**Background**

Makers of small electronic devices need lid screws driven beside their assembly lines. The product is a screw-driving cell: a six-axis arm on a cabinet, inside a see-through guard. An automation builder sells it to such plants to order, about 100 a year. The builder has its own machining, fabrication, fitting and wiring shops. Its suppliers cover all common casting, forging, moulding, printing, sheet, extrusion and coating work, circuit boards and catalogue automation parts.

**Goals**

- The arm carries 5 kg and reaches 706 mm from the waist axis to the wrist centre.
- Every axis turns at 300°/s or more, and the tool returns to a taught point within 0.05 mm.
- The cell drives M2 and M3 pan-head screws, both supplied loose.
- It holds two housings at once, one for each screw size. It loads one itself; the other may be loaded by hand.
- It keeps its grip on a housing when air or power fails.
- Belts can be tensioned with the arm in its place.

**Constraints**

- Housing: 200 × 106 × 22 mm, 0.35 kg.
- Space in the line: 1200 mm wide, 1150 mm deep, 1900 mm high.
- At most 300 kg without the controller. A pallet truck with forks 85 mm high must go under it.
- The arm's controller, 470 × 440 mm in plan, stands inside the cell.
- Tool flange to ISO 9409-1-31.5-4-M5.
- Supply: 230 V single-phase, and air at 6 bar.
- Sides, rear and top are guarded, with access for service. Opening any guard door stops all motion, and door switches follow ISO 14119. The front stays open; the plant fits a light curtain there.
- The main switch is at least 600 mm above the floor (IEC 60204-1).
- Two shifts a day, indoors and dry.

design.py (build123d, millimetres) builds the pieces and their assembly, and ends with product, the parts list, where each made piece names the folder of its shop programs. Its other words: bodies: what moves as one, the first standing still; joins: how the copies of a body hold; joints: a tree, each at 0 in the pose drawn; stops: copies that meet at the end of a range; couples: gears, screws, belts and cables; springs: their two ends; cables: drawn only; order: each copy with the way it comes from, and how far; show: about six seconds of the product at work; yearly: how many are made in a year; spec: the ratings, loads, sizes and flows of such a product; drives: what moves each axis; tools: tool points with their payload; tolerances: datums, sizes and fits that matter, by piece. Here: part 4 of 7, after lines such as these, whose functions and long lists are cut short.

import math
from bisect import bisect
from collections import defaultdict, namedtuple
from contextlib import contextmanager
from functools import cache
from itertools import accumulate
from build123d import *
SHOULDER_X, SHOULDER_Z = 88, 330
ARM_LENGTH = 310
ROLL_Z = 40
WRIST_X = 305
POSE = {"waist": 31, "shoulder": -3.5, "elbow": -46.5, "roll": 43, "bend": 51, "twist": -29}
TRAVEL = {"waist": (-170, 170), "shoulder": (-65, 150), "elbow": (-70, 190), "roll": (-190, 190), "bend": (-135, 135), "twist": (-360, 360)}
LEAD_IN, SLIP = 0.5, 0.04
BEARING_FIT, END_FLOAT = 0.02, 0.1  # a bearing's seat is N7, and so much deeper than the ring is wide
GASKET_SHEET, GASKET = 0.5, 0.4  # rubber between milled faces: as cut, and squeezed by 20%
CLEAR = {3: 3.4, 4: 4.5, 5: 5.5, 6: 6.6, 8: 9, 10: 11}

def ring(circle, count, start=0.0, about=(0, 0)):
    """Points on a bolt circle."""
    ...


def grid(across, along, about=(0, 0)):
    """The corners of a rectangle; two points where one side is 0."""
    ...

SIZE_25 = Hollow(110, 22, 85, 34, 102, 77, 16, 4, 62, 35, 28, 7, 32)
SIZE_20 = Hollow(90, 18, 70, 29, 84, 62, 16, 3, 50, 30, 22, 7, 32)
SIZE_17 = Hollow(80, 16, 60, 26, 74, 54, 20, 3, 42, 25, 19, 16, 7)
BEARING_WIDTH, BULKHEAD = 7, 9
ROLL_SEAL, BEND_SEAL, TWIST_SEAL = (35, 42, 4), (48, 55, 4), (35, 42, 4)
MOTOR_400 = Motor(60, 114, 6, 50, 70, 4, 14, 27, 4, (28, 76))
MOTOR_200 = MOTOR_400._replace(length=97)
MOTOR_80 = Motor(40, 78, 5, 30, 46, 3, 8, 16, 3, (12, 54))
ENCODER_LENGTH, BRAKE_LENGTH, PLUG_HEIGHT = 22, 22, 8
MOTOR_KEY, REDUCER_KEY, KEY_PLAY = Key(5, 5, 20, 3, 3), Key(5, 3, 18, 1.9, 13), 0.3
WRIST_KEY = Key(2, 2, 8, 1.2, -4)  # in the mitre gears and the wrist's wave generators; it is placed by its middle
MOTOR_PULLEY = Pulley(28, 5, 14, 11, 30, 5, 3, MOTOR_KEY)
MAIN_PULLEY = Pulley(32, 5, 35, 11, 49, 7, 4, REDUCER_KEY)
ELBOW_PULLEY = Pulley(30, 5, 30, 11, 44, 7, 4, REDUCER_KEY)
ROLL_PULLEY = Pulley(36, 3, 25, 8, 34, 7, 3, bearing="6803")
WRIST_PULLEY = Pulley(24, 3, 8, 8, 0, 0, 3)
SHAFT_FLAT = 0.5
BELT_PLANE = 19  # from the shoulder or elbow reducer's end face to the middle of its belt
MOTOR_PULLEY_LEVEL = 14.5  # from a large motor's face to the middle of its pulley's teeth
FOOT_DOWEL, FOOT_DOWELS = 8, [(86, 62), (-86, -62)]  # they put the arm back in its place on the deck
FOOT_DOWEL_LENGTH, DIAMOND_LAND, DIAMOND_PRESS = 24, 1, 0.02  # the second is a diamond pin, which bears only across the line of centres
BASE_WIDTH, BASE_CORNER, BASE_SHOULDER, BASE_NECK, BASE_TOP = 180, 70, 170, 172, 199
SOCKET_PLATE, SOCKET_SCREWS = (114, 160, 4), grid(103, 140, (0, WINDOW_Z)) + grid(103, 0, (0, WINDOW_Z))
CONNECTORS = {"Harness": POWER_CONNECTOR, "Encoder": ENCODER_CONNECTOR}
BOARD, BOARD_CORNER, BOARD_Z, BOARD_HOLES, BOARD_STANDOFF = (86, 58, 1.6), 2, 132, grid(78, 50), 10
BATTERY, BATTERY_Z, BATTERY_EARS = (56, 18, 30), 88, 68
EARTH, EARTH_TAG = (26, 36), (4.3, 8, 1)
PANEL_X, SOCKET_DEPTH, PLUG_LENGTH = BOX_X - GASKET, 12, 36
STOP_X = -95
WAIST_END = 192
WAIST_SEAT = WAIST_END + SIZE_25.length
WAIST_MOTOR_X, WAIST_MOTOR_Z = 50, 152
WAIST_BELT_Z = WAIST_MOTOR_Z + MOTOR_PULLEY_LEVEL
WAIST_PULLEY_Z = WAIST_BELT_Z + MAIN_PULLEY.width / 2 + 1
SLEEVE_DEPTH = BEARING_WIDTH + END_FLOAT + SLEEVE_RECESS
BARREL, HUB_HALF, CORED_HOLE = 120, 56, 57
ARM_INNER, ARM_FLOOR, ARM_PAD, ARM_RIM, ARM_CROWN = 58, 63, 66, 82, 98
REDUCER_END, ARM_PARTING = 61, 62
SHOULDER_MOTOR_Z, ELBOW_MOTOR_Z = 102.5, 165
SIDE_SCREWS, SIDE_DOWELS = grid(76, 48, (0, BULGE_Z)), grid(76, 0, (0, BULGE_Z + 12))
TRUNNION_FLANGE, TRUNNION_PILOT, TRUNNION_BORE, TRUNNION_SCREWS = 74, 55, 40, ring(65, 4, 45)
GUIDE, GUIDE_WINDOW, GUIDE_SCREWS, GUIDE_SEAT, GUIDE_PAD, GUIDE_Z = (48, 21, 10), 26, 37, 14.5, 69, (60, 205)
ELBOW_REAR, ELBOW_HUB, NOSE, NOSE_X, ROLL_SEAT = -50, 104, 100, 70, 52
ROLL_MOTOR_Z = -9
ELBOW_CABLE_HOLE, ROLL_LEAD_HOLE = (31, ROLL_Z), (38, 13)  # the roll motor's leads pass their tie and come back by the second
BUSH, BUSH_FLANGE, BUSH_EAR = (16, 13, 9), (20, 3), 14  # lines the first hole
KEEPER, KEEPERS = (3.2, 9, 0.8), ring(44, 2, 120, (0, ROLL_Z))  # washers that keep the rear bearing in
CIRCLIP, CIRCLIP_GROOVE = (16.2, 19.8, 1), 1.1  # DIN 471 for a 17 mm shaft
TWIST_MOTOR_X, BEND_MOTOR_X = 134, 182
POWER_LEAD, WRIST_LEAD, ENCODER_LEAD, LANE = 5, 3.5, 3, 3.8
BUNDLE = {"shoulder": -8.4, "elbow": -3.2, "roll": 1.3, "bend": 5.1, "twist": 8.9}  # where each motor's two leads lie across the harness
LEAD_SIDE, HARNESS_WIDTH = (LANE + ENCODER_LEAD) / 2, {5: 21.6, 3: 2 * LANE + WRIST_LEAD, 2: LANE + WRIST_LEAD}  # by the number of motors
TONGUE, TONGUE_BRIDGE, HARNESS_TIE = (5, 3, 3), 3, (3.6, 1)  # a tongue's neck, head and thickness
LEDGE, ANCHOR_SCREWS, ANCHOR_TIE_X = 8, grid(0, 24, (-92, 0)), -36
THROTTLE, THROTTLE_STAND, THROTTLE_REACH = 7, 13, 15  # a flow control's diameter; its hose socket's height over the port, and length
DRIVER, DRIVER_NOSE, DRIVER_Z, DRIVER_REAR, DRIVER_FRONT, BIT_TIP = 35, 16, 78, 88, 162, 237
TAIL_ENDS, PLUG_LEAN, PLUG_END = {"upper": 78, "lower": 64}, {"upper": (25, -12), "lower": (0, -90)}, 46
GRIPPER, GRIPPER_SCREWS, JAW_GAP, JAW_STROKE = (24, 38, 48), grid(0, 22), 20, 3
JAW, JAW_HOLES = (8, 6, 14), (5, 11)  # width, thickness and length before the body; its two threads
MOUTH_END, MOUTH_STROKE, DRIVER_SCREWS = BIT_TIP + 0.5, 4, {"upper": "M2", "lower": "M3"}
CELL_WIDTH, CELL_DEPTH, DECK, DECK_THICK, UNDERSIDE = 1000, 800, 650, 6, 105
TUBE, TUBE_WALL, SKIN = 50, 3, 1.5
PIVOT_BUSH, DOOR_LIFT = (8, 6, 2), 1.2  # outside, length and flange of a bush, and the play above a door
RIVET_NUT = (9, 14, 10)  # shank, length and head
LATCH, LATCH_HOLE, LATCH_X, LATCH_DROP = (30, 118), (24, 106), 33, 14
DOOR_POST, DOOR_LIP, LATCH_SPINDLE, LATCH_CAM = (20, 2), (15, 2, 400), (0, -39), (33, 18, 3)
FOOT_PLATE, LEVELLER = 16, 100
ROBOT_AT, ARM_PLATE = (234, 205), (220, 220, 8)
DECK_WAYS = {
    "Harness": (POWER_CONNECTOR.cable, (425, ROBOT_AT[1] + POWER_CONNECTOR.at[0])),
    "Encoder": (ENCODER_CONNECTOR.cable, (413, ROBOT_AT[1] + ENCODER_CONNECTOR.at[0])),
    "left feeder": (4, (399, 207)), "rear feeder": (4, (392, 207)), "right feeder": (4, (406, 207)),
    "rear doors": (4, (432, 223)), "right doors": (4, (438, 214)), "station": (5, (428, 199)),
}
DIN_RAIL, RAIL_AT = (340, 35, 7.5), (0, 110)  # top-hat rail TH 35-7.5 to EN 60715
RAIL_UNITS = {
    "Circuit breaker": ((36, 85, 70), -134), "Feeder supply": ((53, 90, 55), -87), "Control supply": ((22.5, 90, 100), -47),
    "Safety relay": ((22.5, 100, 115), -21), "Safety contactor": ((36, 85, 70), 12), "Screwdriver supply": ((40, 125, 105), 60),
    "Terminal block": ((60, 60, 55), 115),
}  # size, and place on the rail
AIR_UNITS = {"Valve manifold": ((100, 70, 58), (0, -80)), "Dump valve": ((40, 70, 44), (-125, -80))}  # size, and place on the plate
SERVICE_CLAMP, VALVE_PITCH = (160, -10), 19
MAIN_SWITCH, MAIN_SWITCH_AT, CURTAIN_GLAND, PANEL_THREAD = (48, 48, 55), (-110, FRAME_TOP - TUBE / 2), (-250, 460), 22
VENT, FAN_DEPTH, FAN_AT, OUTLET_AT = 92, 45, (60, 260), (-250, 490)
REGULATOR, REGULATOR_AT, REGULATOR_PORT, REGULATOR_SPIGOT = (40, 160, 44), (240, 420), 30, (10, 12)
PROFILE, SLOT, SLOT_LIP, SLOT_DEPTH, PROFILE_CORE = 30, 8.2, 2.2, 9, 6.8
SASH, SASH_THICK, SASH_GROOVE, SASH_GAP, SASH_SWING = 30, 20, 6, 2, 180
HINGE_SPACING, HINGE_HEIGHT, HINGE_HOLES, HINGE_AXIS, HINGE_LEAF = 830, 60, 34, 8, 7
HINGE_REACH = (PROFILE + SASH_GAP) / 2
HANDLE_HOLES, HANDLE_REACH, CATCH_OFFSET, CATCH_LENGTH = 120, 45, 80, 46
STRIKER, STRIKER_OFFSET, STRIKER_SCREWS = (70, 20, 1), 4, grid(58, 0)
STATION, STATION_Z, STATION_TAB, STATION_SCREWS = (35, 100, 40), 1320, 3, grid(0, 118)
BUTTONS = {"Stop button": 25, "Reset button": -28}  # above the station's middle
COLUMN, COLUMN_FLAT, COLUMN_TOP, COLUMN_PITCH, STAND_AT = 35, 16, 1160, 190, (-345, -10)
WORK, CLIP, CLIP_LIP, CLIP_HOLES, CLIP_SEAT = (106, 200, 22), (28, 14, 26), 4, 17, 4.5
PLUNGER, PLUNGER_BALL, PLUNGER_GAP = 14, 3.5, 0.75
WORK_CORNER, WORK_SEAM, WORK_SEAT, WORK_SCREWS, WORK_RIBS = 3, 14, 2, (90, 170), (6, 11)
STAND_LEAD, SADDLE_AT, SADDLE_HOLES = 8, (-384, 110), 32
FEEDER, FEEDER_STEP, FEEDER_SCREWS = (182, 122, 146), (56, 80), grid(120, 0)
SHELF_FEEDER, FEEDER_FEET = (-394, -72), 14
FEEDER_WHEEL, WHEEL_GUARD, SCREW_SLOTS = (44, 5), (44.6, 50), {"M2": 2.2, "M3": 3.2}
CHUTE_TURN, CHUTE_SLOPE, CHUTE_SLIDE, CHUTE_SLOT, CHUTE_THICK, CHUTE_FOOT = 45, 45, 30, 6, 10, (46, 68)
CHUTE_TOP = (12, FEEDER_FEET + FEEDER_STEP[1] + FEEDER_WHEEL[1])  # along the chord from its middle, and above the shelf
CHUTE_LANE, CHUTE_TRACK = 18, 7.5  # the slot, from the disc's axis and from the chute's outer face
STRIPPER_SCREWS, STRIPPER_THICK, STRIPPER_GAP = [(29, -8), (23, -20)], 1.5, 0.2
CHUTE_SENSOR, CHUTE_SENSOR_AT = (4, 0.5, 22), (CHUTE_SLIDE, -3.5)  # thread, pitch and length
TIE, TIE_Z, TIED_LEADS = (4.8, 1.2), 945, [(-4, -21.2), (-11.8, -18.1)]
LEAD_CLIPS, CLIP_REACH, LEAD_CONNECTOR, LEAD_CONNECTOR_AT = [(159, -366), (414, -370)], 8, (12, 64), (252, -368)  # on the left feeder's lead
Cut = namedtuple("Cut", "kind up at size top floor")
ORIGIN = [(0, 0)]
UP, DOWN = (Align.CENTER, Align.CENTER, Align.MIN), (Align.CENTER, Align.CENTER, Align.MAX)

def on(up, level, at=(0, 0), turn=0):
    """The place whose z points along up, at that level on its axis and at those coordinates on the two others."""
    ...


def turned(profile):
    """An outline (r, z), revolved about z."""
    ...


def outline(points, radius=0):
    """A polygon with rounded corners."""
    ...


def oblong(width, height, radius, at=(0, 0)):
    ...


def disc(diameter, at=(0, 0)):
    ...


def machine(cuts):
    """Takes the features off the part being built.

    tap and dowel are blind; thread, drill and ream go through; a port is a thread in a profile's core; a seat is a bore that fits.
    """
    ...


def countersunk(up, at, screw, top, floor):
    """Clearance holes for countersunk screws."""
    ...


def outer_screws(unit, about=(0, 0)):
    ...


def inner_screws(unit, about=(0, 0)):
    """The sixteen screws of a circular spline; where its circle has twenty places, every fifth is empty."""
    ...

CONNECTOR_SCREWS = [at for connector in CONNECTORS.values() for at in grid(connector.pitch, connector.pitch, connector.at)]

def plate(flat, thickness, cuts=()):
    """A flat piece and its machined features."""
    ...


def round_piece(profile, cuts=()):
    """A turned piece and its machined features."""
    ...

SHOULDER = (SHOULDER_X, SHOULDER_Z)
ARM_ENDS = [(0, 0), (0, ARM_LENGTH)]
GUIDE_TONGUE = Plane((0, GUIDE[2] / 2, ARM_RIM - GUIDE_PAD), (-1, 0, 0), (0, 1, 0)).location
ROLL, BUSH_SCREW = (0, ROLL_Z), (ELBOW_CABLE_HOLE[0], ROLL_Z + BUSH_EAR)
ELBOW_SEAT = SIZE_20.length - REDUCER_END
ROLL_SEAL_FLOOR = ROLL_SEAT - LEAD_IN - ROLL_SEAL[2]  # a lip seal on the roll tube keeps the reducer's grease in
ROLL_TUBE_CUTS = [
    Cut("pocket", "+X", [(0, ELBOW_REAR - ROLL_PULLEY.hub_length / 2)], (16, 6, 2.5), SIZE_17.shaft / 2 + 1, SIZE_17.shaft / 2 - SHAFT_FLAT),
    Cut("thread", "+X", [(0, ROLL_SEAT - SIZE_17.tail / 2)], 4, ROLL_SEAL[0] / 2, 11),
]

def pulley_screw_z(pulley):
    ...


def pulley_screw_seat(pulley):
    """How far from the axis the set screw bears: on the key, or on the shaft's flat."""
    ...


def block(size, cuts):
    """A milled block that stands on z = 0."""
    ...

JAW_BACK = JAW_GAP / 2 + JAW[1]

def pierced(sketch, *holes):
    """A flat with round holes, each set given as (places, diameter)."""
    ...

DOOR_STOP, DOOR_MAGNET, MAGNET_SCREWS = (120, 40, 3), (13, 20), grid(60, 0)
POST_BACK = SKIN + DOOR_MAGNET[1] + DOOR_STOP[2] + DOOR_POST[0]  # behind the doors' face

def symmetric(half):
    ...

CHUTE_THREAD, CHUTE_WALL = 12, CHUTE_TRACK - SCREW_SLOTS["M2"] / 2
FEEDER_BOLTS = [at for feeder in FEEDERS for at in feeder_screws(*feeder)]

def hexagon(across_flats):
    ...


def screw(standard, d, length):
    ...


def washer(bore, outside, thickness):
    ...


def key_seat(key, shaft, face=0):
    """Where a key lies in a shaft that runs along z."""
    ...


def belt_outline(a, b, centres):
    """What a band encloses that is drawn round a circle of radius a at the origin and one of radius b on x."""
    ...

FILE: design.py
def flow_control():
    """A one-way throttle on a swivel elbow; it screws into a slide's port at z = 0, and its needle meters the air that leaves."""
    r, top = THROTTLE / 2, THROTTLE_STAND + 4
    with BuildPart() as part:
        add(turned([(0, -3), (1.5, -3), (1.5, 0), (r, 0), (r, top, 0.5), (2, top), (2, top + 4, 0.5), (0, top + 4)]))
        with Locations(on("-Y", 0, (0, THROTTLE_STAND))):
            add(turned([(0, 0), (2.5, 0), (2.5, 5), (r, 5, 0.5), (r, THROTTLE_REACH, 0.5), (0, THROTTLE_REACH)]))
        machine([Cut("drill", "-Z", ORIGIN, 1.5, -3, THROTTLE_STAND + 1), Cut("drill", "-Y", [(0, THROTTLE_STAND)], 1.2, -THROTTLE_REACH, 0)])
    return part.part


def driver_body():
    r = DRIVER / 2
    return turned([
        (0, DRIVER_REAR), (r, DRIVER_REAR, 3), (r, DRIVER_REAR + 20), (r - 2, DRIVER_REAR + 38), (r, DRIVER_REAR + 58),
        (r, DRIVER_FRONT, 3), (0, DRIVER_FRONT)
    ])


NOZZLE_PORT = [Cut("thread", "+X", [(0, DRIVER_FRONT + 28)], 5, DRIVER_NOSE / 2, 1)]
NOZZLE_BORE, NOZZLE_END, EJECTOR_OFFSET, EJECTOR_LENGTH = 5.8, DRIVER_FRONT + 54, 17, 58
MOUTH_TUBE, MOUTH_COLLAR, COLLAR_Z = 8, (10, 2), DRIVER_FRONT + 42
MOUTH_SPRING, MOUTH_SPRING_FITTED, MOUTH_SPRING_FREE = (0.6, 7.4, 5), 10, 18  # wire, mean diameter and turns


def vacuum_ejector():
    """An in-line ejector on a swivel elbow; it screws into the nozzle at z = 0 and lies along the screwdriver."""
    with BuildPart() as part:
        add(turned([(0, -4), (2.5, -4), (2.5, 0), (4.5, 0), (4.5, EJECTOR_OFFSET + 7, 1), (0, EJECTOR_OFFSET + 7)]))
        with Locations(on("-X", 0, (0, EJECTOR_OFFSET))):
            add(
                turned([
                    (0, 0), (3, 0), (3, 14), (5.5, 14, 1), (5.5, EJECTOR_LENGTH - 8, 1), (4, EJECTOR_LENGTH - 8), (4, EJECTOR_LENGTH),
                    (0, EJECTOR_LENGTH)
                ])
            )
        machine([Cut("drill", "-Z", ORIGIN, 2, -4, EJECTOR_OFFSET + 2), Cut("drill", "-X", [(0, EJECTOR_OFFSET)], 1.5, -EJECTOR_LENGTH, 0)])
    return part.part


def driver_nose():
    """The ejector draws air along the bit; the mouthpiece's collar slides between two shoulders in the front."""
    r, front, guide, room = DRIVER_NOSE / 2, DRIVER_FRONT, MOUTH_TUBE / 2 + 0.03, MOUTH_COLLAR[0] / 2 + 0.05
    ahead, behind, seat = COLLAR_Z + MOUTH_COLLAR[1], COLLAR_Z - MOUTH_STROKE, COLLAR_Z - MOUTH_SPRING_FITTED
    return round_piece(
        [
            (0, front), (12, front), (12, front + 3), (r, front + 3), (r, NOZZLE_END - 7), (guide + 1, NOZZLE_END), (guide, NOZZLE_END),
            (guide, ahead), (room, ahead), (room, behind), (room - 0.8, behind), (room - 0.8, seat), (NOZZLE_BORE / 2, seat),
            (NOZZLE_BORE / 2, front + 24), (2.03, front + 24), (2.03, front + 20), (5, front + 20), (5, front + 4), (0, front + 4)
        ],
        NOZZLE_PORT
    )


def mouthpiece(mouth):
    """A screw's head seals on its throat and stands square in its cup. It lands on the work and gives way while the bit drives the screw home."""
    r, bore, collar, seat = MOUTH_TUBE / 2, NOZZLE_BORE / 2, COLLAR_Z + MOUTH_COLLAR[1], MOUTH_END - mouth.depth
    return turned([
        (bore, COLLAR_Z), (MOUTH_COLLAR[0] / 2, COLLAR_Z), (MOUTH_COLLAR[0] / 2, collar), (r, collar), (r, MOUTH_END, LEAD_IN),
        (mouth.cup / 2, MOUTH_END, 0.3), (mouth.cup / 2, seat), (mouth.throat / 2, seat), (mouth.throat / 2, seat - 1), (bore, seat - 3)
    ])


def mouth_spring():
    wire, mean, turns = MOUTH_SPRING
    rise = MOUTH_SPRING_FITTED - wire
    with BuildPart() as part:
        with BuildLine():
            coil = Helix(rise / turns, rise, mean / 2, (0, 0, COLLAR_Z - MOUTH_SPRING_FITTED + wire / 2))
        with BuildSketch(Plane(coil @ 0, z_dir=coil % 0)):
            Circle(wire / 2)
        sweep(is_frenet=True)
    return part.part


def driver_bit(mouth):
    front, neck = DRIVER_FRONT, mouth.neck / 2
    with BuildPart() as part:
        add(
            turned([
                (0, front + 4.1), (4.9, front + 4.1), (4.9, front + 19.9), (2, front + 19.9), (2, BIT_TIP - 14), (neck, BIT_TIP - 11),
                (neck, BIT_TIP - 1.4 * neck), (neck / 3, BIT_TIP), (0, BIT_TIP)
            ])
        )
        with Locations(*[(x, y, BIT_TIP) for x, y in grid(2 + 0.4 * neck, 2 + 0.4 * neck)]):
            Box(2, 2, 2 * mouth.neck, mode=Mode.SUBTRACT)
    return part.part


def driver_tail(end):
    with BuildPart() as part:
        add(turned([(0, end), (5, end), (5, DRIVER_REAR - 6), (9, DRIVER_REAR), (0, DRIVER_REAR)]))
        with Locations((0, 0, end)):
            Sphere(6)
    return part.part


def driver_plug():
    return turned([(0, 6), (5, 6), (8, 14), (8, 20), (10, 20), (10, 30), (8, 30), (8, 40), (6, PLUG_END), (0, PLUG_END)])


GRIPPER_THREADS = [Cut("thread", "-Z", GRIPPER_SCREWS, 4, 0, 9)]


def gripper_body():
    top = GRIPPER[2]
    with BuildPart() as part:
        add(block(GRIPPER, GRIPPER_THREADS))
        with Locations(*[(0, side * (JAW_GAP - JAW_STROKE + 6) / 2, top) for side in (-1, 1)]):
            Box(8.1, 6 + JAW_STROKE, 10, align=DOWN, mode=Mode.SUBTRACT)
            with Locations((0, 0, -4)):
                Box(14.1, 6 + JAW_STROKE, 6, align=DOWN, mode=Mode.SUBTRACT)
    return part.part


JAW_THREADS = [Cut("thread", "+Y", [(0, GRIPPER[2] + z) for z in JAW_HOLES], 3, JAW_BACK, JAW_GAP / 2)]


def gripper_jaw():
    width, thick, length = JAW
    with BuildPart() as part:
        with Locations((0, (JAW_GAP + thick) / 2, GRIPPER[2] - 9.95)):
            Box(14, thick, 5.9, align=UP)
            Box(width, thick, length + 9.95, align=UP)
        machine(JAW_THREADS)
    return part.part


def leveller():
    with BuildPart() as part:
        add(turned([(0, 0), (LEVELLER / 2, 0), (LEVELLER / 2, 10, 2), (22, 16), (14, 30), (8, 30), (8, UNDERSIDE + 25, 1), (0, UNDERSIDE + 25)]))
        machine([Cut("drill", "+Z", ring(LEVELLER - 24, 4, 45), 9, 20, 0)])
    return part.part


def diamond_pin():
    """Its shank is pressed into the deck; its head is a slip fit, and is relieved along x."""
    shank, head = (FOOT_DOWEL + DIAMOND_PRESS) / 2, (FOOT_DOWEL - SLIP) / 2
    diamond = symmetric([(head, DIAMOND_LAND / 2), (0, shank - 1), (-head, DIAMOND_LAND / 2)])
    with BuildPart() as part:
        add(turned([(0, 0), (shank, 0, 0.3), (shank, DECK_THICK), (head, DECK_THICK), (head, FOOT_DOWEL_LENGTH, 1), (0, FOOT_DOWEL_LENGTH)]))
        with BuildSketch(Plane.XY.offset(DECK_THICK)):
            Circle(FOOT_DOWEL)
            add(outline([(x, y) for y, x in diamond]), mode=Mode.SUBTRACT)
        extrude(amount=FOOT_DOWEL_LENGTH, mode=Mode.SUBTRACT)
    return part.part


def pivot_bush():
    r, flange = PIVOT_BUSH[0] / 2, PIVOT_BUSH[2]
    return turned([(3.03, 0), (6, 0), (6, flange), (r, flange), (r, PIVOT_BUSH[1], 0.3), (3.03, PIVOT_BUSH[1])])


def rivet_nut():
    """As set in a tube's wall, whose face is z = 0."""
    r, length, head = RIVET_NUT[0] / 2, RIVET_NUT[1], RIVET_NUT[2] / 2
    return turned([
        (3.3, 0), (head, 0), (r, r - head), (r, -TUBE_WALL), (r + 1.2, -TUBE_WALL), (r + 1.2, -TUBE_WALL - 1), (r, -TUBE_WALL - 2),
        (r, -length, LEAD_IN), (3, -length), (3, -6), (3.3, -6)
    ])


MAGNET_THREADS = [Cut("thread", "-Z", ORIGIN, 4, 0, 7)]


def door_magnet():
    return plate(disc(DOOR_MAGNET[0]), DOOR_MAGNET[1], MAGNET_THREADS)


def end_cap():
    with BuildPart() as part:
        extrude(oblong(PROFILE, PROFILE, 2), 3)
        fillet(part.edges().group_by(Axis.Z)[-1], 1.5)
        Cylinder(PROFILE_CORE / 2 + 0.02, 8, align=DOWN)
    return part.part


def din_rail():
    length, width, height = DIN_RAIL
    half = [(0, 13.5), (height - 1, 13.5), (height - 1, width / 2), (height, width / 2), (height, 12.5), (1, 12.5)]
    with BuildPart() as part:
        with BuildSketch(Plane.YZ):
            add(outline([(y, z) for z, y in symmetric(half)]))
        extrude(amount=length / 2, both=True)
        machine([Cut("drill", "+Z", grid(length - 20, 0), CLEAR[4], 1, 0)])
    return part.part


def rail_unit(name):
    """A case that snaps over the rail's lips, whose face is z = 0."""
    (width, height, depth), lip = RAIL_UNITS[name][0], DIN_RAIL[1] / 2
    half = [(0, lip), (-1, lip), (-1, lip - 0.6), (-4, lip + 0.5), (-4, height / 2), (depth - 18, height / 2), (depth - 18, 22.5), (depth - 4, 22.5)]
    with BuildPart() as part:
        with BuildSketch(Plane.YZ):
            add(outline([(y, z) for z, y in symmetric(half)]))
        extrude(amount=width / 2, both=True)
    return part.part


def air_unit_foot(width):
    return plate(pierced(oblong(width + 28, 20, 3), (grid(width + 14, 0), CLEAR[4])), 2)


def valve_manifold():
    width, height, depth = AIR_UNITS["Valve manifold"][0]
    with BuildPart() as part:
        add(air_unit_foot(width))
        Box(width, height, 30, align=UP)
        with GridLocations(VALVE_PITCH, 0, 5, 1):
            Box(VALVE_PITCH - 1, height, depth, align=UP)
    return part.part


def dump_valve():
    width, height, depth = AIR_UNITS["Dump valve"][0]
    with BuildPart() as part:
        add(air_unit_foot(width))
        Box(width, height, depth, align=UP)
        with Locations(on("-Y", -height / 2, (0, depth / 2))):
            Cylinder(8, 30, align=UP)
    return part.part


def filter_regulator():
    """Its outlet is a spigot in its back, which reaches into the cabinet; its bowl drains outside."""
    width, height, depth = REGULATOR
    with BuildPart() as part:
        add(air_unit_foot(width))
        with Locations((0, 17)):
            Box(width, 56, depth, align=UP)
        with Locations(on("+Y", 0, (0, depth / 2))):
            add(turned([(0, -height / 2), (18, -height / 2, 8), (18, 0), (14, 0), (14, height / 2, 2), (0, height / 2)]))
        with Locations((0, REGULATOR_PORT)):
            Cylinder(REGULATOR_SPIGOT[0] / 2, REGULATOR_SPIGOT[1], align=DOWN)
    return part.part


def control_station():
    """Its face is z = 0; its side at +x, with a tab at each end, lies on the post."""
    width, height, depth = STATION
    with BuildPart() as part:
        extrude(oblong(width, height, 3), -depth)
        with BuildSketch(Plane.YZ.offset(width / 2)):
            add(oblong(height + 34, 20, 3, (0, -PROFILE / 2)))
            with Locations(*[(y, -PROFILE / 2) for _, y in STATION_SCREWS]):
                Circle(CLEAR[5] / 2, mode=Mode.SUBTRACT)
        extrude(amount=-STATION_TAB)
        machine([Cut("bore", "+Z", [(0, y) for y in BUTTONS.values()], PANEL_THREAD, 0, 4 - depth)])
    return part.part


def panel_button(head, height):
    """For a 22 mm hole to IEC 60947-5-1; the station's face is z = 0."""
    r, back = PANEL_THREAD / 2, 4 - STATION[2]
    return turned([
        (0, back), (r, back), (r, 0), (15, 0), (15, 10, 1), (10, 10), (10, height - head / 4), (head / 2, height - head / 4),
        (head / 2, height, head / 8), (0, height)
    ])


def main_switch():
    """Its neck reaches through the rail, whose outer face is z = 0."""
    with BuildPart() as part:
        with Locations((0, 0, -TUBE)):
            Box(*MAIN_SWITCH, align=DOWN)
            Cylinder(PANEL_THREAD / 2, TUBE + 8, align=UP)
    return part.part


def main_switch_handle():
    with BuildPart() as part:
        extrude(oblong(*MAIN_SWITCH[:2], 4), 10)
        Cylinder(22, 18, align=UP)
        extrude(oblong(12, 42, 3), 32)
        machine([Cut("thread", "-Z", ORIGIN, PANEL_THREAD, 0, 9), Cut("drill", "+X", [(14, 25)], 8, 6, -6)])
    return part.part


def vent(fan):
    with BuildPart() as part:
        extrude(oblong(VENT + 24, VENT + 24, 5), 5)
        extrude(pierced(oblong(VENT, VENT, 2), (ORIGIN, VENT - 6)), -FAN_DEPTH if fan else -12)
        with BuildSketch(Plane.XY.offset(-SKIN)):
            with GridLocations(VENT, 0, 2, 1):
                Rectangle(1, 30)
        extrude(amount=-2)
        with BuildSketch():
            with GridLocations(0, 9, 1, 9):
                SlotOverall(VENT - 12, 5)
        extrude(amount=5, mode=Mode.SUBTRACT)
        if fan:
            with Locations((0, 0, -FAN_DEPTH)):
                Box(VENT - 2, 6, 3, align=UP)
                Cylinder(17, 22, align=UP)
    return part.part


LATCH_BOSS, LATCH_SQUARE, CAM_SEAT, CAM_WASHER = 40, 7, POST_BACK + 0.1, (4.3, 9, 0.8)
LATCH_THREADS = [Cut("thread", "+Z", ORIGIN, 4, CAM_SEAT + LATCH_CAM[2], CAM_SEAT - 8)]


def flush_latch():
    """The dish of a swing handle, with its key barrel, and a boss whose notch stops the spindle at both ends of a quarter turn."""
    barrel = (0, -LATCH_SPINDLE[1])
    with BuildPart() as part:
        extrude(oblong(*LATCH, 14), -3)
        extrude(oblong(*LATCH_HOLE, 11), 14)
        extrude(disc(20, LATCH_SPINDLE), LATCH_BOSS)
        with BuildSketch(Plane.XY.offset(SKIN)):
            Rectangle(LATCH_HOLE[0] + 1, 40)
        extrude(amount=2)
        with BuildSketch(Plane.XY.offset(-3)):
            add(oblong(20, 100, 9))
            add(disc(14, barrel), mode=Mode.SUBTRACT)
            add(oblong(1.5, 8, 0.5, barrel))
        extrude(amount=4, mode=Mode.SUBTRACT)
        machine([Cut("drill", "+Z", [LATCH_SPINDLE], 10.1, LATCH_BOSS, 0)])
        with Locations(Pos(*LATCH_SPINDLE, LATCH_BOSS) * Pos(1.5, -1.5)):
            Box(12, 12, 4.1, align=(Align.MAX, Align.MIN, Align.MAX), mode=Mode.SUBTRACT)
    return part.part


def latch_handle():
    """It turns about z. It stands proud of its dish and does not fold into it"""
    with BuildPart() as part:
        add(turned([(0, -4), (8, -4), (8, 0.95), (5, 0.95), (5, LATCH_BOSS + 0.05), (8, LATCH_BOSS + 0.05), (8, CAM_SEAT), (0, CAM_SEAT)]))
        with BuildSketch(Plane.XY.offset(-3.3)):
            add(oblong(17, 78, 8, (0, 30.5)))
        extrude(amount=-4)
        with Locations((0, 0, LATCH_BOSS)):
            Box(9, 3, 4, align=(Align.MAX, Align.CENTER, Align.MAX))
        with Locations((0, 0, CAM_SEAT)):
            Box(LATCH_SQUARE, LATCH_SQUARE, LATCH_CAM[2], align=UP)
        machine(LATCH_THREADS)
    return part.part


def latch_cam():
    reach, width, thick = LATCH_CAM
    with BuildPart() as part:
        with BuildSketch():
            add(oblong(reach + width / 2, width, 6, ((width / 2 - reach) / 2, 0)))
            Rectangle(LATCH_SQUARE + SLIP, LATCH_SQUARE + SLIP, mode=Mode.SUBTRACT)
        extrude(amount=thick)
        chamfer(part.faces().sort_by(Axis.Z)[0].outer_wire().edges(), 1)
    return part.part


def hinge_leaf(fixed):
    """The pin runs along z and the door's face is y = HINGE_AXIS; the fixed leaf lies at -x, with the outer knuckles and the pin."""
    side, middle = -1 if fixed else 1, HINGE_HEIGHT / 3
    with BuildPart() as part:
        Cylinder(6, HINGE_HEIGHT if fixed else middle - 0.2)
        with Locations((side * 4, HINGE_AXIS - HINGE_LEAF / 2)):
            Box(6, HINGE_LEAF, HINGE_HEIGHT if fixed else middle - 0.2)
        if fixed:
            Box(20, 20, middle, mode=Mode.SUBTRACT)
        Cylinder(2.5 if fixed else 2.55, HINGE_HEIGHT, mode=Mode.ADD if fixed else Mode.SUBTRACT)
        with BuildSketch(Plane.XZ.offset(-HINGE_AXIS)):
            add(oblong(20, HINGE_HEIGHT, 1, (side * 16.4, 0)))
        extrude(amount=HINGE_LEAF)
        holes = grid(0, HINGE_HOLES, (side * HINGE_REACH, 0))
        machine(countersunk("-Y", holes, 5, HINGE_AXIS - HINGE_LEAF, HINGE_AXIS))
    return part.part


HANDLE_THREADS = [Cut("thread", "-Z", grid(HANDLE_HOLES, 0), 5, 0, 12)]


def bow_handle():
    half = HANDLE_HOLES / 2
    with BuildPart() as part:
        with BuildSketch(Plane.XZ):
            add(
                outline([
                    (x, z)
                    for z, x in symmetric([
                        (HANDLE_REACH, half - 10), (HANDLE_REACH - 18, half + 9), (0, half + 9), (0, half - 9),
                        (HANDLE_REACH - 20, half - 9), (HANDLE_REACH - 11, half - 18)
                    ])
                ])
            )
        extrude(amount=10, both=True)
        machine(HANDLE_THREADS)
    return part.part


def magnet_catch():
    """z = 0 is the inner face of the rail, and y = 0 the face on which the catch lies."""
    pole = SASH_THICK + STRIKER[2] - PROFILE
    with BuildPart() as part:
        with BuildSketch(Plane.YZ):
            add(outline([(0, 0), (0, pole), (14, pole), (14, 4), (0, 4)]))
        extrude(amount=CATCH_LENGTH / 2, both=True)
        add(plate(pierced(oblong(20, 26, 4, (0, -10)), ([(0, -PROFILE / 2)], CLEAR[5])), 4))
    return part.part


def striker():
    """Its screws lie on y = 0, and the door's edge at -y."""
    return plate(pierced(oblong(*STRIKER[:2], 2, (0, -STRIKER_OFFSET)), (STRIKER_SCREWS, CLEAR[4])), STRIKER[2])


def security_screw():
    """A button screw with a pin in its socket."""
    with BuildPart() as part:
        add(screw("ISO7380", 4, 8))
        Cylinder(0.4, 2, align=UP)
    return part.part


FEEDER_THREADS = [Cut("thread", "-Z", FEEDER_SCREWS, 5, 0, 12)]
FEEDER_DISC, FEEDER_LAMP = ((FEEDER[0] - FEEDER_STEP[0]) / 2, 0), (18 - FEEDER[0] / 2, 40)
FEEDER_JACK, FEEDER_SWITCH = grid(70, 0, (0, 16))
FEEDER_OFFER = FEEDER_DISC[0] + FEEDER_WHEEL[0] / 2 - SCREW_SLOTS["M3"]  # where the screw waits
FEEDER_BACK = 2


def feeder_case(size):
    """A rotary screw feeder. A rail brings the screws out of the hopper to a disc, which turns in a guard ring on the step at +x."""
    length, width, height = FEEDER
    step = length / 2 - FEEDER_STEP[0]
    with BuildPart() as part:
        with BuildSketch(Plane.XZ):
            add(
                outline(
                    [(-length / 2, 0), (length / 2, 0), (length / 2, FEEDER_STEP[1]), (step, FEEDER_STEP[1]), (step, height), (-length / 2, height)],
                    3
                )
            )
        extrude(amount=width / 2, both=True)
        with BuildSketch(Plane.XY.offset(FEEDER_STEP[1])):
            add([disc(WHEEL_GUARD[1], FEEDER_DISC), oblong(12, 10, 1, (step + 2, 0))])
            add(disc(WHEEL_GUARD[0], FEEDER_DISC), mode=Mode.SUBTRACT)
        extrude(amount=FEEDER_WHEEL[1])
        with Locations((step, 0, FEEDER_STEP[1] + FEEDER_WHEEL[1])):
            Box(14, SCREW_SLOTS[size], FEEDER_WHEEL[1], align=DOWN, mode=Mode.SUBTRACT)
            Box(14, 8, 4, align=UP, mode=Mode.SUBTRACT)
        machine([
            *FEEDER_THREADS, Cut("bore", "-X", [FEEDER_JACK, FEEDER_SWITCH], 12, -length / 2, 4 - length / 2),
            Cut("bore", "+Z", [FEEDER_LAMP], 8, height, height - 2)
        ])
    return part.part


def screw_feeder():
    """A light barrier looks across the notch that is offered."""
    with BuildPart() as part:
        add(feeder_case("M3"))
        with Locations(*[(x, y, FEEDER_STEP[1]) for x, y in grid(0, 38, (FEEDER_OFFER, 0))]):
            Box(7, 5, FEEDER_WHEEL[1] + 4, align=UP)
    return part.part


OUTLET = Pos(*FEEDER_DISC, FEEDER_STEP[1]) * Rot(0, 0, CHUTE_TURN - 90)
STRIPPER_SEAT = FEEDER_STEP[1] + FEEDER_WHEEL[1] + STRIPPER_GAP
STRIPPER_THREADS = [Cut("thread", "+Z", [tuple((OUTLET * Pos(*at)).position)[:2] for at in STRIPPER_SCREWS], 3, STRIPPER_SEAT, STRIPPER_SEAT - 8)]


def shelf_feeder():
    """Its step has an outlet for a chute, and two bosses for a stripper."""
    with BuildPart() as part:
        add(feeder_case("M2"))
        with Locations(*[OUTLET * Pos(*at) for at in STRIPPER_SCREWS]):
            Cylinder(4, FEEDER_WHEEL[1] + STRIPPER_GAP, align=UP)
        with Locations(OUTLET * Pos(CHUTE_TOP[0] - 0.5, CHUTE_LANE + CHUTE_TRACK + 0.5, FEEDER_WHEEL[1])):
            Box(CHUTE_FOOT[1], CHUTE_THICK + 1, 44, align=(Align.MIN, Align.MAX, Align.MAX), mode=Mode.SUBTRACT)
            with Locations((-3, 0, -FEEDER_WHEEL[1])):  # room under the disc for a shank that swings back
                Box(CHUTE_FOOT[1], CHUTE_THICK + 1, CHUTE_SLOT, align=(Align.MIN, Align.MAX, Align.MAX), mode=Mode.SUBTRACT)
        machine(STRIPPER_THREADS)
    return part.part


def chute_sensor():
    """Its lock nut bears on z = 0."""
    d, _, length = CHUTE_SENSOR
    with BuildPart() as part:
        with Locations((0, 0, 0.1 - CHUTE_WALL)):
            Cylinder(d / 2, length, align=UP)
        extrude(hexagon(7), 2)
    return part.part


def lead_clip():
    """A P-clip for a feeder's lead, which runs along x beside the screw."""
    r = DECK_WAYS["left feeder"][0] / 2
    with BuildPart() as part:
        with BuildSketch(Plane.YZ):
            Rectangle(CLIP_REACH, 1, align=(Align.MAX, Align.MIN))
            with Locations((-CLIP_REACH, r + 1)):
                Circle(r + 0.8)
                Circle(r, mode=Mode.SUBTRACT)
        extrude(amount=4, both=True)
        extrude(oblong(8, 8, 2), 1)
        machine([Cut("drill", "+Z", ORIGIN, CLEAR[4], 1, 0)])
    return part.part


def lead_connector():
    r, length = LEAD_CONNECTOR[0] / 2, LEAD_CONNECTOR[1]
    return turned([(0, 0), (3, 0), (r, 10), (r, 43), (r - 1, 43), (r - 1, 45), (r, 45), (r, length - 6), (3, length), (0, length)])


FEEDER_CASE_SCREWS = [*grid(166, 0, (0, 14)), *grid(166, 0, (0, 66)), (-83, 136), (27, 136)]
SHELF_CASE_SCREWS = [(-62, 6), (80, 6), (-62, 138), (27, 138), (30, 90)]
FEEDER_BACK_SCREWS, FEEDER_FRONT_SCREWS = grid(12, 0, (3, 86)), grid(104, 52, (0, 40))
FEEDER_TOP_SCREWS, FEEDER_STEP_SCREWS = [(-68, -50)], grid(0, 84, FEEDER_DISC)


def feeder_switch():
    """A round rocker switch."""
    with BuildPart() as part:
        add(turned([(0, -4), (6, -4), (6, 4, 0.5), (0, 4)]))
        with BuildSketch(Plane.XZ):
            add(outline([(-4, 4), (4, 4), (4, 7), (-4, 4.5)]))
        extrude(amount=3, both=True)
    return part.part


def feeder_case_screw():
    return turned([(0, 0), (2.8, 0), (2.8, 1.6, 1), (0, 1.6)])


def feeder_lamp():
    with BuildPart() as part:
        with Locations((*FEEDER_LAMP, FEEDER[2])):
            Cylinder(4, 4)
    return part.part


def feeder_lid():
    with BuildPart() as part:
        with Locations((-20, 0, FEEDER[2])):
            Box(62, FEEDER[1] - 4, 2, align=UP)
            with Locations((0, -FEEDER[1] / 2)):
                Box(26, 6, 2, align=UP)  # the tab by which it is lifted
    return part.part


def feeder_disc(size):
    """Each of its four notches takes a screw by the shank."""
    with BuildPart() as part:
        with BuildSketch(Plane.XY.offset(FEEDER_STEP[1])):
            with Locations(FEEDER_DISC):
                Circle(FEEDER_WHEEL[0] / 2)
                with PolarLocations(FEEDER_WHEEL[0] / 2, 4):
                    SlotOverall(3 * SCREW_SLOTS[size], SCREW_SLOTS[size], mode=Mode.SUBTRACT)
        extrude(amount=FEEDER_WHEEL[1])
    return part.part


def feeder_display():
    """A counter's panel, with its window and three keys."""
    with BuildPart() as part:
        with Locations((FEEDER[0] / 2 - FEEDER_STEP[0] + 1, 34, 116)):
            Box(2, 42, 46)
            with Locations((1, 0, 7)):
                Box(1.6, 30, 13, mode=Mode.SUBTRACT)
            with Locations(*[(1, y, -12) for y in (-11, 0, 11)]):
                Box(1.6, 8, 7)
    return part.part


def feeder_back():
    with BuildPart() as part:
        with BuildSketch(Plane.YZ.offset(-FEEDER[0] / 2)):
            add(pierced(oblong(FEEDER[1], FEEDER[2] - 4, 2, (0, FEEDER[2] / 2)), ([FEEDER_JACK, FEEDER_SWITCH], 12)))
        extrude(amount=-FEEDER_BACK)
    return part.part


def feeder_mat():
    return plate(pierced(oblong(FEEDER[0] - 10, FEEDER[1] - 10, 10), (FEEDER_SCREWS, 6)), FEEDER_FEET)


SENSOR_THREADS = [Cut("thread", "-Z", ORIGIN, 5, 0, 12)]


def screw_sensor():
    with BuildPart() as part:
        add(plate(disc(14), 26, SENSOR_THREADS))
        with BuildSketch(Plane.XY.offset(26)):
            RectangleRounded(32, 32, 3)
        extrude(amount=55)
    return part.part


def spring_plunger():
    r, end = PLUNGER_BALL / 2, PLUNGER + PLUNGER_GAP
    with BuildPart() as part:
        add(turned([(0, PLUNGER_BALL), (r, PLUNGER_BALL), (r, PLUNGER_GAP), (3, PLUNGER_GAP, 0.6), (3, end, 0.6), (0, end)]))
        with Locations((0, 0, end)):
            Box(6, 1, 3, mode=Mode.SUBTRACT)
    return part.part


def plunger_ball():
    """Pressed in by a quarter of its stroke, it touches the work at z = 0."""
    with BuildPart() as part:
        Sphere(PLUNGER_BALL / 2, align=UP)
    return part.part


def cable_tie():
    """It is drawn tight round the rear column and the stand's two leads."""
    width, thick = TIE
    (x0, y0), (x1, y1) = TIED_LEADS
    middle = Vector(x0 + x1, y0 + y1) / 2
    with BuildPart() as part:
        with BuildSketch(Plane.XY.rotated((0, 0, math.degrees(math.atan2(middle.Y, middle.X))))):
            for grow, mode in ((thick, Mode.ADD), (0, Mode.SUBTRACT)):
                add(belt_outline(COLUMN / 2 + grow, STAND_LEAD + 1 + grow, middle.length - 2), mode=mode)
            with Locations((middle.length + STAND_LEAD + 2, 0)):
                Rectangle(width, 7)
        extrude(amount=width / 2, both=True)
    return part.part


def harness_tie(kind):
    """A tie drawn tight round a tongue, which lies at +y, and the leads beside it."""
    back, wide, thick, thin = LEAD_SIDE + TONGUE[2], HARNESS_WIDTH[5] / 2, -POWER_LEAD - 0.15, -HARNESS_WIDTH[2] / 2
    half = {"base": LEAD_SIDE, "elbow": HARNESS_WIDTH[3] / 2, "forearm": -thin}.get(kind, wide)
    leads = {
        "base": [(half, LEAD_SIDE - 2 * wide), (thick, LEAD_SIDE - 2 * wide), (thick, -wide)],
        "shoulder": [(wide, thin), (BUNDLE["elbow"], thick), (-wide, thick)],
        "arm": [(wide, thin), (0, thin), (-wide, LEAD_SIDE - 1)],
    }.get(kind, [(half, thin), (-half, thin)])
    with BuildSketch() as inside:
        add(outline([(-half, back), (half, back), *leads]))
        fillet(inside.vertices().sort_by(Axis.Y)[:-2], 1.5)
    with BuildPart() as part:
        with BuildSketch():
            offset(inside.sketch, HARNESS_TIE[1])
            add(inside.sketch, mode=Mode.SUBTRACT)
        extrude(amount=HARNESS_TIE[0] / 2, both=True)
        with Locations((0, back + 2)):
            Box(5, 4, 5)
    return part.part


def circlip():
    with BuildPart() as part:
        add(washer(*CIRCLIP))
        Box(CIRCLIP[1], 2, 2 * CIRCLIP[2], align=(Align.MIN, Align.CENTER, Align.CENTER), mode=Mode.SUBTRACT)
    return part.part


def cable_saddle():
    inside, end = STAND_LEAD + 0.5, SADDLE_HOLES / 2 + 5
    with BuildPart() as part:
        with BuildSketch(Plane.XZ):
            add(
                outline([
                    (x, z)
                    for z, x in symmetric([(STAND_LEAD, inside), (0, inside), (0, end), (2, end), (2, inside + 2), (STAND_LEAD + 2, inside + 2)])
                ])
            )
        extrude(amount=5, both=True)
        machine([Cut("drill", "+Z", grid(SADDLE_HOLES, 0), CLEAR[4], 2, 0)])
    return part.part


def workpiece():
    """A case and its ribbed lid, with a seam between them; in its front are a connector bay and two round sockets."""
    length, width, height = WORK
    with BuildPart() as part:
        extrude(oblong(length, width, WORK_CORNER), height)
        with BuildSketch(Plane.XY.offset(WORK_SEAM)):
            Rectangle(length, width)
            add(oblong(length - 1, width - 1, WORK_CORNER), mode=Mode.SUBTRACT)
        extrude(amount=1, mode=Mode.SUBTRACT)
        with BuildSketch(Plane.XY.offset(height)):
            with GridLocations(WORK_RIBS[0], 0, WORK_RIBS[1], 1):
                SlotOverall(width - 12, WORK_RIBS[0] / 3, rotation=90)
        extrude(amount=-0.6, mode=Mode.SUBTRACT)
        machine([
            Cut("pocket", "+X", [(0, height / 2)], (120, 14, 2), length / 2, length / 2 - 20),
            Cut("bore", "+X", grid(164, 0, (0, height / 2)), 12, length / 2, length / 2 - 6),
            Cut("bore", "+Z", grid(*WORK_SCREWS) + grid(WORK_SCREWS[0], 0), 6, height, height - WORK_SEAT),
        ])
    return part.part


# ================================================================ Frames of the links, in the working pose
BASE = Pos(*ROBOT_AT, DECK + ARM_PLATE[2]) * Rot(0, 0, 180)
TURRET = BASE * Rot(0, 0, POSE["waist"])
ARM = TURRET * Pos(SHOULDER_X, 0, SHOULDER_Z) * Rot(0, POSE["shoulder"], 0)
ELBOW = ARM * Pos(0, 0, ARM_LENGTH) * Rot(0, -POSE["elbow"], 0)
FORE = ELBOW * Pos(0, 0, ROLL_Z) * Rot(POSE["roll"], 0, 0)
HAND = FORE * Pos(WRIST_X, 0, 0) * Rot(0, -POSE["bend"], 0)
TOOL = HAND * Rot(POSE["twist"], 0, 0)
FLOOR = Location()

# ================================================================ Assembly plan
# Set screws, and all screws in the arm and the tool, go in with medium threadlocker.
SCREW_NAMES = {"ISO4762": "Cap screw", "ISO7380": "Button screw", "ISO10642": "Countersunk screw", "ISO4026": "Set screw", "TAPPING": "Tapping screw"}
places, bodies, fasteners, motors = defaultdict(list), defaultdict(list), {}, {}
order, joins, joints, couples, stops, springs, drives = [], [], [], [], [], [], []
benches = [order]


def point(place, at=(0, 0, 0)):
    return [round(v, 4) for v in (place * Pos(*at)).position]


def way(place, along=(0, 0, 1)):
    return [round(v, 7) for v in (place * Pos(*along)).position - place.position]


def copy_of(piece, place, body="cell"):
    places[piece].append(place)
    bodies[body].append(f"{piece}-{len(places[piece])}")
    return bodies[body][-1]


def step(copies, source, travel):
    benches[-1].append({"put": copies, "from": source, "travel": travel} if benches[-1] else {"put": copies})
    return copies


def put(piece, at, body="cell", source=(0, 0, 1), travel=60):
    """Fits copies of a piece in one step; they come from that side of their own frame."""
    many = isinstance(at, list)
    copies = step([copy_of(piece, place, body) for place in (at if many else [at])], way(at[0] if many else at, source), travel)
    return copies if many else copies[0]

def screws(d, length, at, body="cell", standard="ISO4762", way_in=1):
    size = f"{d}x{length}" if standard == "TAPPING" else f"M{d}x{length}"
    fasteners[f"{SCREW_NAMES[standard]} {size}"] = {"bought": f"{standard} {size}", "finish": "zinc steel"}
    return put(f"{SCREW_NAMES[standard]} {size}", at, body, travel=length + way_in)


def round_corner(*moves):
    """Carries the last step's way on outward by further straight moves."""
    last = benches[-1][-1]
    travel = last.pop("travel")
    last["path"] = [[travel * v for v in last.pop("from")], *moves]


def spots(frame, up, level, points):
    return [frame * on(up, level, at) for at in points]


@contextmanager
def aside(name, source, travel):
    """What is fitted inside this block is built on the bench, and then goes in as one."""
    benches.append([])
    yield
    order.append({"group": name, "steps": benches.pop()})
    step([f"@{name}"], source, travel)


def join(how, one, *others):
    joins.extend([one, other, how] for other in others)


def hinge(name, fixed, moving, place, **more):
    joints.append({"name": name, "type": "hinge", "on": fixed, "moves": moving, "at": point(place), "axis": way(place), **more})


def bearing(name, mouth, housing, body, shaft_body):
    """A ball bearing, pressed along z into its seat as far as the shoulder; gives the inner ring."""
    place = mouth * Pos(0, 0, END_FLOAT)
    outer, inner = step(
        [copy_of(f"Bearing {name} outer ring", place, body), copy_of(f"Bearing {name} inner ring", place, shaft_body)],
        way(place, (0, 0, -1)), 40
    )
    join("press", outer, housing)
    return inner


def tied(kind, root, body, host):
    """A tie round the harness, on the tongue that starts at root."""
    tie = copy_of(f"{kind} harness tie", root * Pos(0, 0, TONGUE[0] / 2), body)
    benches[-1].append({"put": [tie], "in_place": "tied"})
    join("tie", tie, host)


def hollow_reducer(size, sides, flanged, plain, axis, generator):
    """A hollow strain wave unit; sides are its places on the link that holds its flange and on the link that holds its circular spline."""
    parts = {part: (sides[0], flanged) for part in ("outer race", "oil seal", "flexspline")} | {
        "circular spline": (sides[1], plain), "wave generator": (generator, f"{axis} input")
    }
    return dict(zip(parts, step([copy_of(f"Reducer {size} {part}", *where) for part, where in parts.items()], way(sides[0]), 80)))


def fixed_pulley(piece, pulley, place, body, source, face=None):
    """A pulley and its set screw; a keyed one has its key laid into the shaft that stands on face. Each belt has one flange on either side of it."""
    if pulley.key:
        put("Motor key" if pulley.key == MOTOR_KEY else "Reducer key", face * key_seat(pulley.key, pulley.bore), body, travel=pulley.key.height)
    name, length = put(piece, place, body, source, 25), 5 if pulley.hub else 2 * pulley.screw
    screws(pulley.screw, length, place * on("+X", pulley_screw_seat(pulley) + length, (0, pulley_screw_z(pulley))), body, "ISO4026")
    return name


FLIP, HALF_TURN = Rot(180, 0, 0), Rot(0, 0, 180)


def servo(axis, watts, motor, place, body, belt_level, source, travel, flip=False):
    """A motor on its plate, with its pulley; the plate's screws come from the side that the motor comes from."""
    large, rear = motor.square > 50, place * Pos(0, 0, -motor.length)
    pulley, piece = (MOTOR_PULLEY, "Motor pulley") if large else (WRIST_PULLEY, "Wrist pulley")
    motors[axis] = (place, motor, body)
    with aside(f"{axis} motor", way(place, (0, 0, source)), travel):
        stator, rotor, *_ = step([
            copy_of(f"Motor {watts} W stator", place, body), copy_of(f"Motor {watts} W rotor", place, f"{axis} rotor"),
            copy_of(f"Motor {watts} W brake", rear * Pos(0, 0, ENCODER_LENGTH), body), copy_of(f"Motor {watts} W encoder", rear, body)], None, 0)
        put("Large motor plate" if large else "Small motor plate", place, body)
        screws(motor.screw, motor.flange + motor.plate, spots(place, "-Z", -motor.flange, ring(motor.circle, 4, 45)), body)
        seat = place * Pos(0, 0, belt_level) * (FLIP if flip else FLOOR) * Pos(0, 0, -1 - pulley.width / 2)
        wheel = fixed_pulley(piece, pulley, seat, f"{axis} rotor", (0, 0, -1 if flip else 1), place)
    heads = spots(place, "+Z", motor.plate, grid(*motor.ears)) if source > 0 else spots(place, "-Z", 0, grid(*motor.ears))
    screws(motor.screw, 12 if large else 8, heads, body)
    hinge(f"{axis} rotor", body, f"{axis} rotor", place)
    drives.append({"joint": axis, "by": [stator, rotor], **RATINGS[axis], "brake": True})
    return wheel


# At the joint: motor torque x belt x reducer x efficiency (0.7 to 0.75), or the mean and the peak torque that the reducer bears where they are less.
RATINGS = {
    "waist": {"rated": 82, "peak": 178, "speed": 376},
    "shoulder": {"rated": 82, "peak": 178, "speed": 350},
    "elbow": {"rated": 41, "peak": 96, "speed": 400},
    "roll": {"rated": 13, "peak": 39, "speed": 450},
    "bend": {"rated": 14, "peak": 29, "speed": 450},
    "twist": {"rated": 8.5, "peak": 23, "speed": 720, "with": "bend"},
}
BELTS = {
    "Waist belt": (MOTOR_PULLEY, MAIN_PULLEY, WAIST_MOTOR_X),
    "Shoulder belt": (MOTOR_PULLEY, MAIN_PULLEY, SHOULDER_MOTOR_Z),
    "Elbow belt": (MOTOR_PULLEY, ELBOW_PULLEY, ARM_LENGTH - ELBOW_MOTOR_Z),
    "Roll belt": (WRIST_PULLEY, ROLL_PULLEY, ROLL_Z - ROLL_MOTOR_Z),
    "Bend belt": (WRIST_PULLEY, WRIST_PULLEY, WRIST_X - BEND_MOTOR_X),
    "Twist belt": (WRIST_PULLEY, WRIST_PULLEY, WRIST_X - TWIST_MOTOR_X),
}


def belted(axis, place, body, motor_wheel, wheel, shaft=None):
    name = copy_of(f"{axis.capitalize()} belt", place, body)
    # An endless belt is laid on with the motor slackened, and tensioned by the slots of its plate
    benches[-1].append({"put": [name], "in_place": "wound"})
    belt_drive(axis, name, motor_wheel, wheel, shaft)


def belt_drive(axis, name, motor_wheel, wheel, shaft=None):
    couples.append({"follows": f"{axis} rotor", "drive": shaft or f"{axis} input", "between": [motor_wheel, wheel], "belt": name})


def geared(axis, fixed, moving, place, ratio, generator, spline):
    """One of the six axes, and the wave generator that turns with it."""
    hinge(axis, fixed, moving, place, range=[end - POSE[axis] for end in TRAVEL[axis]])
    hinge(f"{axis} input", fixed, f"{axis} input", place)
    couples.append({"follows": f"{axis} input", "drive": axis, "ratio": ratio, "between": [generator, spline], "unit": True})


def main_reducer(size, unit, name, sides, housing, flanged, plain, axis):
    """A hollow reducer in its housing, with the input bearing behind it."""
    place = sides[0]
    bearing(name, place * FLIP, housing, flanged, f"{axis} input")
    parts = hollow_reducer(size, sides, flanged, plain, axis, sides[1] * Rot(0, 0, 180))
    screws(unit.screw, 30 if unit.screw == 4 else 25, spots(place, "+Z", unit.thick, outer_screws(unit)), flanged)
    return parts


def fit_waist():
    unit, end = BASE * on("-Z", WAIST_SEAT), BASE * on("-Z", WAIST_END)
    turning = TURRET * on("-Z", WAIST_SEAT)
    bearing("6807", end, put("Base", BASE), "cell", "waist input")
    with aside("turret", [0, 0, 1], 90):
        turret = put("Turret", TURRET, "turret")
        mouth = TURRET * Pos(0, 0, WAIST_SEAT + SLEEVE_DEPTH)
        tied("Shoulder", mouth * Pos(0, 0, TONGUE_BRIDGE), "turret", put("Waist sleeve", mouth, "turret", (0, 0, -1), 60))
        waist = main_reducer(25, SIZE_25, "6807", (turning, unit), turret, "turret", "cell", "waist")
        seat = SIZE_25.length - REDUCER_END
        shoulder = main_reducer(
            25, SIZE_25, "6807", (TURRET * on("-Y", seat, SHOULDER), ARM * on("-Y", seat)), turret, "turret", "lower arm", "shoulder"
        )
        bearing("6810", ARM * on("-Y", HUB_HALF), turret, "turret", "lower arm")
    screws(4, 16, spots(end, "+Z", BULKHEAD, inner_screws(SIZE_25)))
    screws(8, 12, BASE * on("+Z", BASE_TOP, (STOP_X, 0)))
    geared("waist", "cell", "turret", BASE * Pos(0, 0, WAIST_SEAT - SIZE_25.thick / 2), -80, waist["wave generator"], waist["flexspline"])
    # Pulley, belt and motor go in from below, in that order: the pulley's flange lies above the belt and the motor's below it.
    # To tension or change the belt the arm is lifted off its two dowels.
    wheel = fixed_pulley("Main pulley", MAIN_PULLEY, BASE * on("-Z", WAIST_PULLEY_Z, turn=180), "waist input", (0, 0, 1), end * HALF_TURN)
    loop = put("Waist belt", BASE * on("-Z", WAIST_BELT_Z), travel=200)
    drive = servo("waist", 400, MOTOR_400, BASE * Pos(WAIST_MOTOR_X, 0, WAIST_MOTOR_Z), "cell", MOTOR_PULLEY_LEVEL, -1, 200)
    belt_drive("waist", loop, drive, wheel)
    anchor = put("Harness anchor", BASE * Pos(0, 0, LEDGE), source=(1, 0, 0), travel=20)
    round_corner([0, 0, -60])
    screws(3, 12, spots(BASE, "-Z", 0, ANCHOR_SCREWS), standard="ISO10642")
    tongue = Plane((ANCHOR_TIE_X + TONGUE[0] / 2, 0, LEDGE + TONGUE[2] + LEAD_SIDE), (0, 1, 0), (-1, 0, 0))
    tied("Base", BASE * tongue.location, "cell", anchor)
    return shoulder


DRIVEN = Pos(0, 0, SIZE_25.nose - MAIN_PULLEY.hub_length) * Rot(0, 180, 0)  # the shoulder or elbow pulley, from its reducer's end face
PANEL = BASE * Plane((PANEL_X, 0, 0), (0, -1, 0), (-1, 0, 0)).location
BOARD_PLACE = PANEL * Pos(0, BOARD_Z, SOCKET_PLATE[2] - BOARD_STANDOFF) * Rot(0, 180, 0)


def fit_socket_plate():
    thick = SOCKET_PLATE[2]
    put("Socket gasket", PANEL * Pos(0, 0, -GASKET))
    with aside("socket plate", way(PANEL), 60):
        panel = put("Socket plate", PANEL)
        join("press", panel, *put("Board standoff", spots(PANEL, "-Z", thick, [(x, y + BOARD_Z) for x, y in BOARD_HOLES]), source=(0, 0, -1)))
        put("Encoder board", BOARD_PLACE)
        screws(3, 6, spots(BOARD_PLACE, "+Z", BOARD[2], BOARD_HOLES))
        put("Battery pack", PANEL * on("-Z", 0, (0, BATTERY_Z)))
        screws(3, 6, spots(PANEL, "-Z", -3, grid(BATTERY_EARS, 0, (0, BATTERY_Z))))
        put("Earth tag", PANEL * on("-Z", 0, EARTH))
        screws(4, 5, PANEL * on("-Z", -EARTH_TAG[2], EARTH))
        for name, connector in CONNECTORS.items():
            put(f"{name} socket", PANEL * on("+Z", thick, connector.at))
        screws(3, 6, spots(PANEL, "+Z", thick + 3, CONNECTOR_SCREWS))
    screws(4, 10, spots(PANEL, "+Z", thick, SOCKET_SCREWS))
    for name, connector in CONNECTORS.items():
        put(f"{name} plug", PANEL * on("+Z", thick, connector.at))


def fit_elbow_housing():
    """The elbow housing with its two reducers and the roll drive; gives the roll pulley."""
    housing = put("Elbow housing", ELBOW, "elbow housing")
    elbow = main_reducer(
        20, SIZE_20, "6806", (ELBOW * on("-Y", ELBOW_SEAT), ARM * on("-Y", ELBOW_SEAT, ARM_ENDS[1])), housing, "elbow housing", "lower arm",
        "elbow"
    )
    bearing("6810", ELBOW * on("-Y", HUB_HALF), housing, "elbow housing", "lower arm")
    axis = ELBOW * on("+X", 0, ROLL)
    join("press", housing, put("Roll lip seal", ELBOW * on("-X", ROLL_SEAL_FLOOR + ROLL_SEAL[2], ROLL), "elbow housing", (0, 0, -1)))
    with aside("roll reducer", way(axis), 150):
        roll = hollow_reducer(
            17, (axis * Pos(0, 0, ROLL_SEAT), FORE * on("+X", ROLL_SEAT)), "elbow housing", "forearm", "roll", axis * Pos(0, 0, ROLL_SEAT)
        )
        put("Roll tube", axis, "roll input", (0, 0, -1))
        screws(4, 5, axis * on("+X", SIZE_17.shaft / 2 - SHAFT_FLAT + 5, ROLL_TUBE_CUTS[1].at[0]), "roll input", "ISO4026")
    screws(3, 22, spots(axis, "+Z", ROLL_SEAT + SIZE_17.thick, outer_screws(SIZE_17)), "elbow housing")
    bearing("6805", axis * Pos(0, 0, ELBOW_REAR), housing, "elbow housing", "roll input")
    put("Bearing keeper", spots(ELBOW, "-X", ELBOW_REAR, KEEPERS), "elbow housing")
    screws(3, 6, spots(ELBOW, "-X", ELBOW_REAR - KEEPER[2], KEEPERS), "elbow housing")
    geared("elbow", "lower arm", "elbow housing", ELBOW * on("-Y", 0), -80, elbow["wave generator"], elbow["flexspline"])
    geared("roll", "elbow housing", "forearm", axis * Pos(0, 0, ROLL_SEAT + SIZE_17.thick / 2), 51, roll["wave generator"], roll["circular spline"])
    wheel = fixed_pulley("Roll pulley", ROLL_PULLEY, ELBOW * on("-X", ELBOW_REAR - ROLL_PULLEY.hub_length, ROLL), "roll input", (0, 0, 1))
    level = ROLL_PULLEY.hub_length + 1 + ROLL_PULLEY.width / 2
    drive = servo("roll", 80, MOTOR_80, ELBOW * on("-X", ELBOW_REAR, (0, ROLL_MOTOR_Z)), "elbow housing", level, 1, 100, flip=True)
    belted("roll", ELBOW * on("-X", ELBOW_REAR - level, ROLL, 180), "elbow housing", drive, wheel)
    mouth = ELBOW * on("-X", ELBOW_REAR, ELBOW_CABLE_HOLE, -90)
    bush = put("Harness bush", mouth, "elbow housing", travel=30)
    screws(3, 8, mouth * Pos(0, BUSH_EAR, BUSH_FLANGE[1]), "elbow housing")
    tied("Elbow", mouth * Pos(0, 0, BUSH_FLANGE[1] + TONGUE_BRIDGE), "elbow housing", bush)
    return wheel


def fit_lower_arm(shoulder):
    ends = [ARM * on("-Y", -REDUCER_END, at) for at in ARM_ENDS]
    left, right = way(ARM, (0, 1, 0)), way(ARM, (0, -1, 0))
    hinge("shoulder", "turret", "lower arm", ARM * on("+Y", 0), range=[end - POSE["shoulder"] for end in TRAVEL["shoulder"]])
    hinge("shoulder input", "lower arm", "shoulder input", ARM * on("+Y", -REDUCER_END))
    couples.append({
        "follows": "shoulder input", "drive": "shoulder", "ratio": 80, "between": [shoulder["wave generator"], shoulder["flexspline"]],
        "unit": True
    })
    with aside("lower arm", right, 140):
        arm = put("Lower arm", ARM, "lower arm")
        bearing("6807", ends[0], arm, "lower arm", "shoulder input")
        bearing("6806", ends[1], arm, "lower arm", "elbow input")
        join("press", arm, *put("Dowel 4x10", spots(ARM, "+Y", ARM_INNER - 5.5, SIDE_DOWELS), "lower arm"))
    screws(4, 16, spots(ends[0], "+Z", BULKHEAD, inner_screws(SIZE_25)), "lower arm")
    with aside("elbow housing", left, 140):
        fit_forearm(fit_elbow_housing())
        fit_upper_covers()
    screws(3, 16, spots(ends[1], "+Z", BULKHEAD, inner_screws(SIZE_20)), "lower arm")
    for axis, end, piece, pulley, watts, motor, z, turn in (
        ("shoulder", ends[0], "Main pulley", MAIN_PULLEY, 400, MOTOR_400, SHOULDER_MOTOR_Z, 90),
        ("elbow", ends[1], "Elbow pulley", ELBOW_PULLEY, 200, MOTOR_200, ELBOW_MOTOR_Z, -90),
    ):
        wheel = fixed_pulley(piece, pulley, end * DRIVEN, f"{axis} input", (0, 0, -1), end * HALF_TURN)
        drive = servo(axis, watts, motor, ARM * on("-Y", -ARM_PAD, (0, z), 90), "lower arm", MOTOR_PULLEY_LEVEL, 1, 150)
        belted(axis, end * Pos(0, 0, BELT_PLANE) * Rot(0, 0, turn), "lower arm", drive, wheel)
    put("Side plate", ARM, "lower arm", (0, 1, 0))
    screws(5, 14, spots(ARM, "+Y", ARM_FLOOR, SIDE_SCREWS), "lower arm")
    guides = spots(ARM, "+Y", GUIDE_PAD, [(0, z) for z in GUIDE_Z])
    bridges = put("Harness guide", guides, "lower arm")
    screws(3, 20, [at for place in guides for at in spots(place, "+Z", GUIDE_SEAT, grid(GUIDE_SCREWS, 0))], "lower arm")
    for kind, place, bridge in zip(("Shoulder", "Arm"), guides, bridges):
        tied(kind, place * GUIDE_TONGUE * Pos(0, 0, TONGUE[0]) * Rot(0, 180, 0), "lower arm", bridge)
    trunnions = spots(ARM, "-Y", ARM_PAD, ARM_ENDS)
    put("Trunnion", trunnions, "lower arm", (0, 0, -1))
    screws(4, 12, [at for place in trunnions for at in spots(place, "-Z", -4, TRUNNION_SCREWS)], "lower arm")


def wrist_key(axis, shaft, middle, body):
    put("Wrist key", axis * key_seat(WRIST_KEY, shaft, middle), body, travel=WRIST_KEY.height)
